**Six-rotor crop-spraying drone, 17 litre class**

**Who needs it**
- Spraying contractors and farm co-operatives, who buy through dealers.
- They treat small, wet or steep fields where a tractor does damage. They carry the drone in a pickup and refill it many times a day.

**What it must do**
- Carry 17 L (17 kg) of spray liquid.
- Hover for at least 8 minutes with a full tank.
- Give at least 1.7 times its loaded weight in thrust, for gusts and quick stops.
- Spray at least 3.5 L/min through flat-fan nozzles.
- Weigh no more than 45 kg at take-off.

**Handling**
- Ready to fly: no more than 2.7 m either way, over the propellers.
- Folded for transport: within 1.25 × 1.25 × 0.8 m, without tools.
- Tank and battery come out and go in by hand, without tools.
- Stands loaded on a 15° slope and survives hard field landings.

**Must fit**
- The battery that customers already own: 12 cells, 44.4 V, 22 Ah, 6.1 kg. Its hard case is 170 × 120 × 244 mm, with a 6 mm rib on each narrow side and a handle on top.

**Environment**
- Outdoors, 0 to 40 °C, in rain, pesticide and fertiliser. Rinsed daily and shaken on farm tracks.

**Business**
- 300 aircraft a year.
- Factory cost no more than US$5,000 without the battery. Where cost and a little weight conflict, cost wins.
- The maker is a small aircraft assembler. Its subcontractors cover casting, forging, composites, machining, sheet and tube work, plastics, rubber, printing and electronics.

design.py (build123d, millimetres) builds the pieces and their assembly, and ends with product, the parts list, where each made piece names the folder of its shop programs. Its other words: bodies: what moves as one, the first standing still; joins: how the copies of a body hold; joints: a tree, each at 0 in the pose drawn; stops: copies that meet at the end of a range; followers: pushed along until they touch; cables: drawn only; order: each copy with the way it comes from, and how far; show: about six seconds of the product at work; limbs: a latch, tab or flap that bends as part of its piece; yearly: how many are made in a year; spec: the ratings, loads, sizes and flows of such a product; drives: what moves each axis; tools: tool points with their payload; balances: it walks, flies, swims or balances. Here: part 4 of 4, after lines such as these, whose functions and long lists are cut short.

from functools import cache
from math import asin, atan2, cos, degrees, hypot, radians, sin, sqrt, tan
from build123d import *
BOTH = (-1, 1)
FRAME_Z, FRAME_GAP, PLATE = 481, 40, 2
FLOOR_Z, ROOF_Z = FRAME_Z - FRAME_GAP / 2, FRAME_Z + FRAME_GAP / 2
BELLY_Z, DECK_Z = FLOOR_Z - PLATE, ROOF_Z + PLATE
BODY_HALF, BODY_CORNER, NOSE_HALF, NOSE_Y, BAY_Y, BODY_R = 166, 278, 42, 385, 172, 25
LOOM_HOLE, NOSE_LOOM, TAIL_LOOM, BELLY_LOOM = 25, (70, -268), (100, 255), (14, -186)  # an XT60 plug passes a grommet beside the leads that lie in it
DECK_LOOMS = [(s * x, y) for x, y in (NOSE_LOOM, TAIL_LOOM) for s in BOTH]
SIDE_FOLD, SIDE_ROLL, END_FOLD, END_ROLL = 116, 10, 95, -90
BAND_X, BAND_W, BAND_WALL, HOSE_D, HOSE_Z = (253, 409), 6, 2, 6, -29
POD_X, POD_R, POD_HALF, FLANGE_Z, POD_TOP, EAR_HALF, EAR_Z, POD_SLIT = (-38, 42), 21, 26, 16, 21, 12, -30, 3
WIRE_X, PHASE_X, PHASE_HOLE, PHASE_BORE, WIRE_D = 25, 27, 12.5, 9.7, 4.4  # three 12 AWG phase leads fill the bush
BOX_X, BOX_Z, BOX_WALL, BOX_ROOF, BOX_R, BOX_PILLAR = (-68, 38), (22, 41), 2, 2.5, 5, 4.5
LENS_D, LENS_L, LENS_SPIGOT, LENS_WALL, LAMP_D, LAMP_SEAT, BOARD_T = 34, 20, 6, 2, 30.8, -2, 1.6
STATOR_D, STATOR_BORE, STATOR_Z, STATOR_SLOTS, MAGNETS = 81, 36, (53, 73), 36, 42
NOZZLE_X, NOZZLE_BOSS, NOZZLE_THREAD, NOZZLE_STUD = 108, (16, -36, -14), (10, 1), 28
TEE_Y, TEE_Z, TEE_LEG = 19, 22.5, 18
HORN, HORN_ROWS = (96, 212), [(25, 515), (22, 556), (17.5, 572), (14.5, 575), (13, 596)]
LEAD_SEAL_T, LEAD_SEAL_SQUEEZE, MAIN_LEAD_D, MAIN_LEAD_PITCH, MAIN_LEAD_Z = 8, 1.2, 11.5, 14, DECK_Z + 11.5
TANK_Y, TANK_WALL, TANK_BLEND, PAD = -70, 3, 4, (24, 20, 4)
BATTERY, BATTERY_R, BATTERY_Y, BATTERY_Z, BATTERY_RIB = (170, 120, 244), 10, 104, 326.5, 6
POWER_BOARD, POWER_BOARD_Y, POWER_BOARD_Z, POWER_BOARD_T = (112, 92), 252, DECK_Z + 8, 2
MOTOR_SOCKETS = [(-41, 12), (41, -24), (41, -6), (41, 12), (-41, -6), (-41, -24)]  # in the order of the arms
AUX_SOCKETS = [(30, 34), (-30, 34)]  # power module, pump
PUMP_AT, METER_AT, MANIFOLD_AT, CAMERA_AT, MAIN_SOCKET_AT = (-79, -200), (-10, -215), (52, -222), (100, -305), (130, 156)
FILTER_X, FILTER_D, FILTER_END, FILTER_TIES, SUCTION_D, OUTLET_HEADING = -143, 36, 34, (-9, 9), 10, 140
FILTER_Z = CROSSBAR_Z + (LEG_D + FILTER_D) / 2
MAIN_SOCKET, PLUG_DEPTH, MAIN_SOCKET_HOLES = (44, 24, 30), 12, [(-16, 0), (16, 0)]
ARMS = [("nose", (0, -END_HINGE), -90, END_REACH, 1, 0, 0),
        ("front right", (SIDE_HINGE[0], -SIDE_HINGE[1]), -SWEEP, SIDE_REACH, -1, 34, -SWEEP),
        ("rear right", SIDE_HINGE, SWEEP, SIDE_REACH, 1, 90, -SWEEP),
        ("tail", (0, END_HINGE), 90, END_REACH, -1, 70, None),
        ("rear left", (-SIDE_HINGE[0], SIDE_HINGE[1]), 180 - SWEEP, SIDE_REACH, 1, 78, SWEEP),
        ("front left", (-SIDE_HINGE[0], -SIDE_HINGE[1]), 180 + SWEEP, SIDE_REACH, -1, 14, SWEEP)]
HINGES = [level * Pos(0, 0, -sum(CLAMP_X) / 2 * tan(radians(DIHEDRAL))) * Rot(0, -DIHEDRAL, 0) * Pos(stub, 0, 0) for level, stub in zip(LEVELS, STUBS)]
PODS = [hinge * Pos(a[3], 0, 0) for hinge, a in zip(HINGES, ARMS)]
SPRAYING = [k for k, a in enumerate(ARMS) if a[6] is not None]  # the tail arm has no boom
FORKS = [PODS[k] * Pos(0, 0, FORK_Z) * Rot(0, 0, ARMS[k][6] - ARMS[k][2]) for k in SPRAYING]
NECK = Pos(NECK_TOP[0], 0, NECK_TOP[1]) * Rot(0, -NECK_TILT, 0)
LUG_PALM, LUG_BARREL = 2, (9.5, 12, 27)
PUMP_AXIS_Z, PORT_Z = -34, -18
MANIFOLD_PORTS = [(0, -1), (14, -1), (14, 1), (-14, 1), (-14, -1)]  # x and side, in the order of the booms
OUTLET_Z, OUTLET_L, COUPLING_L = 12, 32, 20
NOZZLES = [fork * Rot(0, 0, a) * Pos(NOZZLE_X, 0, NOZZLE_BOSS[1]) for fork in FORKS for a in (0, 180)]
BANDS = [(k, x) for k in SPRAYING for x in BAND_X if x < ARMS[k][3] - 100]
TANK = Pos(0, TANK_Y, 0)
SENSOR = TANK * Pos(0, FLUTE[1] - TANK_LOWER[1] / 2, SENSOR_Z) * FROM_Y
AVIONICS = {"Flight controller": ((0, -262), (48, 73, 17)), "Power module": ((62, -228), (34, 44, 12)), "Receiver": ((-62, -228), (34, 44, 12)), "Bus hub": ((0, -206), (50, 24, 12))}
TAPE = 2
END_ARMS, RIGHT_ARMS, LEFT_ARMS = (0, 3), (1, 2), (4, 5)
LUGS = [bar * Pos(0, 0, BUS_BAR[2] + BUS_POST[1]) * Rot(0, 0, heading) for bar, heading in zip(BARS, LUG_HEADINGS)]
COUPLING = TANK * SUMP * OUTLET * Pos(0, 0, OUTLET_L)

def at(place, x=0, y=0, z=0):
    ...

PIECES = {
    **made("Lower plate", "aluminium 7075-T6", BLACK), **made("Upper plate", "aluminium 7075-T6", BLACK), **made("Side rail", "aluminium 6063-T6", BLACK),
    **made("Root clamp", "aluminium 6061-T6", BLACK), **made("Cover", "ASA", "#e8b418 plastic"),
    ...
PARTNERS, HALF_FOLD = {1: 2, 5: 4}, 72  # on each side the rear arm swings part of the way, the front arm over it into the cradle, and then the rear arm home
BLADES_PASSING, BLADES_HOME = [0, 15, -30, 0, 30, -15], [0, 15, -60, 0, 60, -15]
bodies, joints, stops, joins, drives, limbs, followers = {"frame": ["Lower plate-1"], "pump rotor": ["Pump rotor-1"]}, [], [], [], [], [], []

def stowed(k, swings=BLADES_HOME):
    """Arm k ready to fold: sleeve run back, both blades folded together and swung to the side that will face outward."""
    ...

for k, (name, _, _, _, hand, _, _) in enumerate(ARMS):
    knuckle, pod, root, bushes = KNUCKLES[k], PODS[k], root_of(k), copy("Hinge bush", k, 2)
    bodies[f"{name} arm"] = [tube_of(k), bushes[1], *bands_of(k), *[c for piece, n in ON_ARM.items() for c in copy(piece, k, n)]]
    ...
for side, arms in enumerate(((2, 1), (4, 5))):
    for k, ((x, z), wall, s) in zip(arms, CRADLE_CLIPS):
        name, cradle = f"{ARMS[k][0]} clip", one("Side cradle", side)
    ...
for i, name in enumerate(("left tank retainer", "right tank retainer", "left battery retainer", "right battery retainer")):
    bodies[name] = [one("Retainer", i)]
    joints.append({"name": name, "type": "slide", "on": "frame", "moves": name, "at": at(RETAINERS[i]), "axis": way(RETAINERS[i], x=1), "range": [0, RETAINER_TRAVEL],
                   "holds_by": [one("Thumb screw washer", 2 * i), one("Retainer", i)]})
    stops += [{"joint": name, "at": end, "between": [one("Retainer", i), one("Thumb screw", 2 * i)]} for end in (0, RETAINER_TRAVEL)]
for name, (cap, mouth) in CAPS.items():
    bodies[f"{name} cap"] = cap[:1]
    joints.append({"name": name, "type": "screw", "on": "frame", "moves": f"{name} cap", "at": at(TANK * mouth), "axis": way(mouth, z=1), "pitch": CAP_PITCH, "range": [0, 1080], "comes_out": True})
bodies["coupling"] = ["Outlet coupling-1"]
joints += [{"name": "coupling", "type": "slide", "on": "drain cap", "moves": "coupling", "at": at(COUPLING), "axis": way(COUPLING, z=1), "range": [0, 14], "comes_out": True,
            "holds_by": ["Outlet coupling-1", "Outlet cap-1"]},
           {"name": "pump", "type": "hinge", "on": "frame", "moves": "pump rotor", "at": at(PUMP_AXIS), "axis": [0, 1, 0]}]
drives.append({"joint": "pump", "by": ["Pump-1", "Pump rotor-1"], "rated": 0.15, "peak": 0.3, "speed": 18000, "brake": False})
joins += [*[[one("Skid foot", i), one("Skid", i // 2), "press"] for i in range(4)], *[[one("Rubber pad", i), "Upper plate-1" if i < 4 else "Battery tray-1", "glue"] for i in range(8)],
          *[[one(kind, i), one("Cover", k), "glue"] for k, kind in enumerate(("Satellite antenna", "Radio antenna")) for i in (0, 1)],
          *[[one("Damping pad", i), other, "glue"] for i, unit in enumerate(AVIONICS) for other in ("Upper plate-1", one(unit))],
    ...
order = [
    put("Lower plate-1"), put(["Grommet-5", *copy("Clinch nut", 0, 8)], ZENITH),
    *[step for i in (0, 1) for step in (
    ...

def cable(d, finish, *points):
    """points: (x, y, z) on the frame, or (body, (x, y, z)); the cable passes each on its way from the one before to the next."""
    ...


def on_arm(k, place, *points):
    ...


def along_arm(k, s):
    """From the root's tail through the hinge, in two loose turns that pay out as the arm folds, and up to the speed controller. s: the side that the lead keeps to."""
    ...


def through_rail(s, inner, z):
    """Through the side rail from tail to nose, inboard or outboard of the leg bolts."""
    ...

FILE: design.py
def from_board(spot, u, v):
    """From a socket at the board's edge, down through the nearer grommet of the tail bay."""
    (x, y), (hole_x, hole_y), s = spot, TAIL_LOOM, 1 if spot[0] > 0 else -1
    y, z = POWER_BOARD_Y + y, POWER_BOARD_Z + POWER_BOARD_T + 2
    if spot in AUX_SOCKETS:
        start = [(abs(x), y, z), (abs(x), y + 22, z + 1), (46, y + 38, z + 1), (66, y + 24, z + 3), (82, hole_y + 24, z + 7)]
    else:
        start = [(abs(x), y, z), (68, y, z + 3), (hole_x + u - 11, (y + 2 * (hole_y + v)) / 3, z + 2)]
    return [(s * x, y, z) for x, y, z in (*start, (hole_x + u, hole_y + v, DECK_Z + 2), (hole_x + u, hole_y + v, ROOF_Z - 3))]


def port(name, x, y):
    """A socket in the side of a unit on the deck, and the way out of it."""
    (cx, cy), (w, d, _) = AVIONICS[name]
    out = Vector(x, 0) if abs(x) >= abs(y) else Vector(0, y)
    spot = Vector(cx + x * w / 2, cy + y * d / 2, DECK_Z + TAPE + 6)
    return [tuple(spot), tuple(spot + out * 4)]


def down_loom(s, u=0, v=0):
    x, y = DECK_LOOMS[s > 0]
    return [(x + u, y + v, DECK_Z + 4), (x + u, y + v, ROOF_Z - 4), (x + u - 3 * s, y + v + 3, ROOF_Z - 11)]


def under_loom(u, v):
    x, y = BELLY_LOOM
    return [(x + u, y + v, FLOOR_Z + 6), (x + u, y + v, BELLY_Z - 6)]


# Rails. 44.4 V, 115 A in hover, 200 A at the motors' rated torque and 350 A for seconds: battery, 250 A plug (the isolator), 2 x 25 mm2, lugs on the bus bars of the distribution board.
#   From the board: each motor through an 80 A fuse and its speed controller (XT60, sleeved flat twin 12 AWG, then three 12 AWG phases, 58 A at peak torque), and through a fuse each
#   the pump with its driver (XT30, 1.4 A) and the power module (XT30, 1 A). Every socket lies above the deck, inside a cover's gasket; the deck's grommets are filled with silicone.
#   5 V 3 A from the power module: flight controller with its satellite antennas, and the bus hub with flowmeter and level sensor. 12 V 2 A: receiver and camera.
#   12 V 60 mA from each speed controller: its lamp board. Throttle leads run from the flight controller to the speed controllers and the pump; the transmitter cuts the motors.
LOW, HIGH, LEAD, RED, HOSE = FLOOR_Z + 9, ROOF_Z - 9, "black rubber", "red rubber", "#eceae2 plastic"
POWER_WAYS = [
    [*from_board(MOTOR_SOCKETS[0], -3, 3.5), (-88, 254, 483), (-68, 228, 486), (-64, 198, HIGH), (-78, 176, HIGH), *through_rail(-1, True, HIGH), (-60, -172, HIGH), (-18, -215, 488), (-3, -270, 481)],
    [*from_board(MOTOR_SOCKETS[1], 0, -4.5), (92, 244, 480), (72, 226, 472), (66, 198, LOW), (78, 176, LOW), *through_rail(1, True, LOW), (70, -156, LOW), (54, -169, 473), (64, -185, 479)],
    [*from_board(MOTOR_SOCKETS[2], -4, -1), (84, 248, 483), (58, 228, 481), (50, 198, 481), (66, 184, 481)],
    [*from_board(MOTOR_SOCKETS[3], -3, 3.5), (82, 260, 482), (30, 264, 481), (7, 278, 481)],
    [*from_board(MOTOR_SOCKETS[4], -4, -1), (-84, 248, 480), (-56, 226, 479), (-50, 196, 480), (-66, 186, 480)],
    [*from_board(MOTOR_SOCKETS[5], 0, -4.5), (-92, 244, 480), (-72, 226, 472), (-66, 198, LOW), (-78, 176, LOW), *through_rail(-1, True, LOW), (-68, -153, LOW), (-52, -165, 473), (-62, -180, 479)]]
SIGNAL_WAYS = [
    [*port("Flight controller", 1, -0.7), (54, -282, 517), *down_loom(1, -2, -5), (50, -268, 483), (16, -272, 481)],
    [*port("Flight controller", 1, -0.5), (52, -276, 517), *down_loom(1, -5, 0), (62, -245, 486), (56, -200, 486), (66, -180, 481)],
    [*port("Flight controller", 1, -0.3), (54, -270, 520), *down_loom(1, -2, 4), (60, -240, 490), (52, -190, 494), (70, -163, HIGH), *through_rail(1, False, HIGH - 8)[::-1], (72, 174, 484), (68, 184, 481)],
    [*port("Flight controller", -1, -0.7), (-54, -282, 517), *down_loom(-1, 2, -5), (-56, -240, 482), (-46, -190, 484), (-70, -160, 481), *through_rail(-1, False, FRAME_Z)[::-1], (-40, 190, 481), (-22, 245, 490), (-8, 284, 484)],
    [*port("Flight controller", -1, -0.3), (-54, -270, 520), *down_loom(-1, 2, 4), (-60, -240, 490), (-54, -190, 486), (-72, -164, 485), *through_rail(-1, False, HIGH - 4)[::-1], (-72, 172, 485), (-68, 181, 481)],
    [*port("Flight controller", -1, -0.5), (-52, -276, 517), *down_loom(-1, 5, 0), (-64, -245, 486), (-60, -204, 484), (-68, -187, 481)]]
cables = []
for k in range(6):
    phases = [(PHASE_X + 2.6 * cos(radians(angle)), 2.6 * sin(radians(angle))) for angle in (60, 180, 300)]
    cables += [cable(WIRE_D, LEAD, *POWER_WAYS[k], *along_arm(k, -1)), cable(3, "grey rubber", *SIGNAL_WAYS[k], *along_arm(k, 1)),
               *[cable(WIRE_D, LEAD, *on_arm(k, PODS[k], (x, y, BOX_Z[1] - BOX_ROOF - 3), (x, y, STATOR_Z[0] - 1))) for x, y in phases],
               cable(1.5, RED, *on_arm(k, PODS[k], (WIRE_X + 6, 0, BOX_Z[1] - BOX_ROOF - 5), (WIRE_X + 6, 0, 14), (WIRE_X + 8, 1, 4), (POD_X[1] + LAMP_SEAT - BOARD_T, 2, 1)))]
MAIN_WAYS = [[(112, 195, 516), (84, 208, 520), (54, 210, 525)], [(128, 200, 516), (98, 219, 523), (56, 224, 527)]]
for s, colour, lug, run in zip(BOTH, (LEAD, RED), LUGS, MAIN_WAYS):
    (x, y), top = MAIN_SOCKET_AT, BATTERY_Z + BATTERY[2]
    x, out, plug_top = x + s * MAIN_LEAD_PITCH / 2, 44 - s * MAIN_LEAD_PITCH / 2, DECK_Z + 2 * MAIN_SOCKET[2]
    arch = [((x + out) / 2 - (x - out) / 2 * cos(radians(angle)), y - 14 + 14 * angle / 180, top + 4 + (x - out) / 2 * sin(radians(angle))) for angle in range(0, 181, 45)]
    cables += [cable(MAIN_LEAD_D, colour, (out, y - 14, top), *arch, (x, y, plug_top)),
               cable(MAIN_LEAD_D, colour, (x, y + MAIN_SOCKET[1] / 2, MAIN_LEAD_Z), (x - 0.5, BAY_Y + 4, MAIN_LEAD_Z), *run, at(lug, LUG_BARREL[2], 0, LUG_BARREL[0] / 2))]

cables += [
    cable(4, LEAD, *from_board(AUX_SOCKETS[0], 3, 3), (96, 252, 486), (72, 230, 489), (64, 200, HIGH), (78, 176, HIGH), *through_rail(1, True, HIGH), (62, -163, HIGH), (46, -195, HIGH), (58, -246, 482),
          *down_loom(1, 4, -2)[::-1], (72, -262, 513), *port("Power module", 0.3, -1)[::-1]),
    cable(4, LEAD, *from_board(AUX_SOCKETS[1], 3, 3), (-98, 252, 476), (-76, 232, 465), (-60, 200, 464.5), (-74, 177, 464.5), *through_rail(-1, False, LOW - 3), (-50, -166, 466), (-10, -178, 476),
          *under_loom(-4, 0), (2, -184, 436), (-30, -190, 424), (PUMP_AT[0] + 24, PUMP_AT[1], BELLY_Z + PUMP_AXIS_Z)),
    cable(2.5, LEAD, *port("Bus hub", -1, 0), (-36, -209, 516), (-42, -226, 524), (-54, -258, 521), *down_loom(-1, -3, -4), (-50, -240, 478), (2, -194, 476), *under_loom(0, 5), (8, -176, 425), (-12, -178, 404), (-34, -190, 412), (PUMP_AT[0] + 23, PUMP_AT[1] + 3, BELLY_Z + PUMP_AXIS_Z - 7)),
    cable(4, LEAD, *port("Bus hub", 1, 0), (37, -208, 515), (44, -224, 526), (58, -254, 523), *down_loom(1, 3, 3.5), (50, -240, 478), (24, -200, 478), *under_loom(3, 1), (2, -174, 420), (-28, -160, 394), (-50, -154, 412), (-57, -151, 380), (-52, -150, 290),
          (-56, -152, 205), (-46, -164, 192), (-26, -182, 216), at(SENSOR, -6, -2, 36), at(SENSOR, z=22)),
    cable(2.5, LEAD, *port("Bus hub", 1, 0.5), (38, -202, 516), (48, -220, 529), (56, -256, 527), *down_loom(1, 0, 0), (48, -246, 474), (22, -202, 473), *under_loom(1, -4), (10, -190, 440), (-3, -194, 436), (METER_AT[0], METER_AT[1] + 12, BELLY_Z - 22)),
    cable(2.5, LEAD, *port("Receiver", 0, -1), (-64, -260, 510), *down_loom(-1, -4, 3), (-46, -250, 470), (0, -202, 472), *under_loom(-3, -4), (16, -202, 448), (18, -246, 452), (70, -274, 452), (96, -280, 446), (CAMERA_AT[0], CAMERA_AT[1] + 13, BELLY_Z - 14)),
    cable(3, LEAD, *port("Power module", -1, -0.6), *port("Flight controller", 1, 0.55)[::-1]), cable(3, LEAD, *port("Receiver", 1, -0.6), *port("Flight controller", -1, 0.55)[::-1]),
    cable(3, LEAD, port("Bus hub", 0, -1)[0], port("Flight controller", 0, 1)[0]),
    cable(2.5, RED, *port("Power module", 0, 1), (50, -186, 511), (0, -183, 511), (-50, -186, 511), *port("Receiver", 0, 1)[::-1]),
    *[cable(2.5, LEAD, (s * HORN[0], -HORN[1], 548), (s * HORN[0], -HORN[1], 532), (s * 80, -220, 524), (s * 46, -231, 526), (s * 34, -233, 515), *port("Flight controller", s, 0.8)[::-1]) for s in BOTH],
    *[cable(2, LEAD, (s * HORN[0], HORN[1], 548), (s * HORN[0], HORN[1], 532), (s * 100, 234, 522), *[(s * (TAIL_LOOM[0] + 5), TAIL_LOOM[1] - 2, z) for z in (DECK_Z + 3, ROOF_Z - 3)],
            (s * 80, 232, 494), (s * 66, 200, 497), (s * 78, 176, 497), *through_rail(s, False, ROOF_Z - 4), (s * 62, -170, 497), (-40, -230, 497),
            *down_loom(-1, s, -1)[::-1], (-70, -261, 512), *port("Receiver", -0.4 + 0.15 * s, -1)[::-1]) for s in BOTH]]

# Liquid: sump, filter, pump, flowmeter, manifold, a hose along each spraying arm, tee, two nozzles.
BELLY_HOSE, HOSE_DEPTH = BELLY_Z + PORT_Z, 14
HOSE_WAYS = [[(50, -262, 441), (40, -330, 442), (34, -390, 452), at(HINGES[0], -28, 32, -14)], [(76, -254, 441), (120, -258, 442), at(HINGES[1], -34, -14, -36)],
             [(76, -186, 436), (116, -160, 406), (136, -110, 388), (136, 100, 388), (142, 180, 420), at(HINGES[2], -36, 4, -42)],
             [(30, -176, 428), (-30, -170, 440), (-80, -158, 446), (-122, -154, 420), (-136, -110, 388), (-136, 100, 388), (-142, 180, 420), at(HINGES[4], -36, -4, -42)],
             [(24, -262, 441), (-30, -266, 444), (-120, -262, 446), at(HINGES[5], -34, 14, -36)]]
PUMP_PORT_Y = PUMP_AT[1] - 22
cables += [cable(SUCTION_D, HOSE, at(COUPLING, z=COUPLING_L - HOSE_DEPTH), at(COUPLING, z=COUPLING_L + 6), (-74, -10, 169), (FILTER_X + FILTER_END + 6, 0, FILTER_Z), (FILTER_X + FILTER_END - HOSE_DEPTH, 0, FILTER_Z)),
           cable(SUCTION_D, HOSE, (FILTER_X - FILTER_END + HOSE_DEPTH, 0, FILTER_Z), (FILTER_X - FILTER_END, 0, FILTER_Z), (FILTER_X - FILTER_END - 8, 0, FILTER_Z + 1), (-210, -14, 206), (-192, -60, 280), (-162, -76, 340), (-140, -104, 364), (-140, -150, 392),
                 (-156, -196, 424), (PUMP_AT[0] - 48, PUMP_PORT_Y + 1, BELLY_HOSE), (PUMP_AT[0] - 38, PUMP_PORT_Y, BELLY_HOSE), (PUMP_AT[0] - 38 + HOSE_DEPTH, PUMP_PORT_Y, BELLY_HOSE)),
           cable(8, HOSE, (PUMP_AT[0] + 38 - HOSE_DEPTH, PUMP_PORT_Y, BELLY_HOSE), (METER_AT[0] - 22 + HOSE_DEPTH, PUMP_PORT_Y, BELLY_HOSE)),
           cable(8, HOSE, (METER_AT[0] + 22 - HOSE_DEPTH, PUMP_PORT_Y, BELLY_HOSE), (MANIFOLD_AT[0] - 32 + HOSE_DEPTH, PUMP_PORT_Y, BELLY_HOSE))]
for b, k in enumerate(SPRAYING):
    x, s = MANIFOLD_PORTS[b]
    _, aside, _ = at(PODS[k].inverse() * FORKS[b], y=TEE_Y)
    past_hinge = [(50, 33, -6), (150, 20, -24)] if k in END_ARMS else [(80, 0, -36), (160, 0, -35)]
    cables.append(cable(HOSE_D, HOSE, *[(MANIFOLD_AT[0] + x, MANIFOLD_AT[1] + s * y, BELLY_HOSE) for y in (6, 20)], *HOSE_WAYS[b],
                        *on_arm(k, HINGES[k], *past_hinge, *[(place + step, 0, HOSE_Z) for arm, place in BANDS if arm == k for step in (-8, 8)]),
                        *on_arm(k, PODS[k], (-95, 0, -34), (-48, 1.2 * aside, -54)), *on_arm(k, FORKS[b], (0, TEE_Y + 1, TEE_Z + 52), (0, TEE_Y, TEE_Z + 26), (0, TEE_Y, TEE_Z + TEE_LEG - HOSE_DEPTH))))
    cables += [cable(HOSE_D, HOSE, *on_arm(k, FORKS[b], (t * (TEE_LEG - HOSE_DEPTH), TEE_Y, TEE_Z), (t * 28, TEE_Y, TEE_Z), (t * 70, 11, 21), (t * 99, 3, 14),
                                           *[(t * NOZZLE_X, 0, NOZZLE_BOSS[1] + NOZZLE_STUD + z) for z in (8, 4)])) for t in BOTH]


def each_arm(joint, value, arms=range(6)):
    return {f"{ARMS[k][0]} {joint}": value for k in arms}


def all_stowed(swings):
    return {joint: value + SPIN * joint.endswith("rotor") for k in range(6) for joint, value in stowed(k, swings).items()}


SPIN = 1440
show = [{"light": True, "move": {"pump": 2 * SPIN, **each_arm("rotor", SPIN)}, "seconds": 3, "steady": True},
        {"move": all_stowed(BLADES_PASSING), "seconds": 1.5},
        {"move": each_arm("fold", END_FOLD, END_ARMS) | each_arm("fold", HALF_FOLD, PARTNERS.values()), "seconds": 0.8},
        {"move": each_arm("fold", SIDE_FOLD, PARTNERS), "seconds": 0.8},
        {"move": each_arm("fold", SIDE_FOLD, PARTNERS.values()) | all_stowed(BLADES_HOME), "seconds": 0.8}]

product = {
    "name": "Hexacopter agricultural spraying drone, 17 L", "yearly": 300,
    "pieces": PIECES, "bodies": bodies, "joins": joins, "joints": joints, "stops": stops, "limbs": limbs, "followers": followers,
    "drives": drives, "cables": cables, "order": order, "show": show, "balances": True,
    "tools": [{"on": "Tank-1", "at": [0, TANK_Y, 450], "payload_kg": 17}],
    "spec": {"grams": 22700, "volts": 44.4, "watts": 5100, "run_hours": 0.15, "use": "outdoor, wet, vehicle", "celsius": [0, 40], "rpm": 2900,
             "flows": [{"of": "water", "bar": 0.1, "in": at(TANK * NECK, z=-5), "out": at(COUPLING, z=COUPLING_L - 4), "bore": 6},
                       {"of": "water", "bar": 4, "in": at(NOZZLES[0], z=30), "out": at(NOZZLES[0], z=-64), "bore": 0.8}]},
}
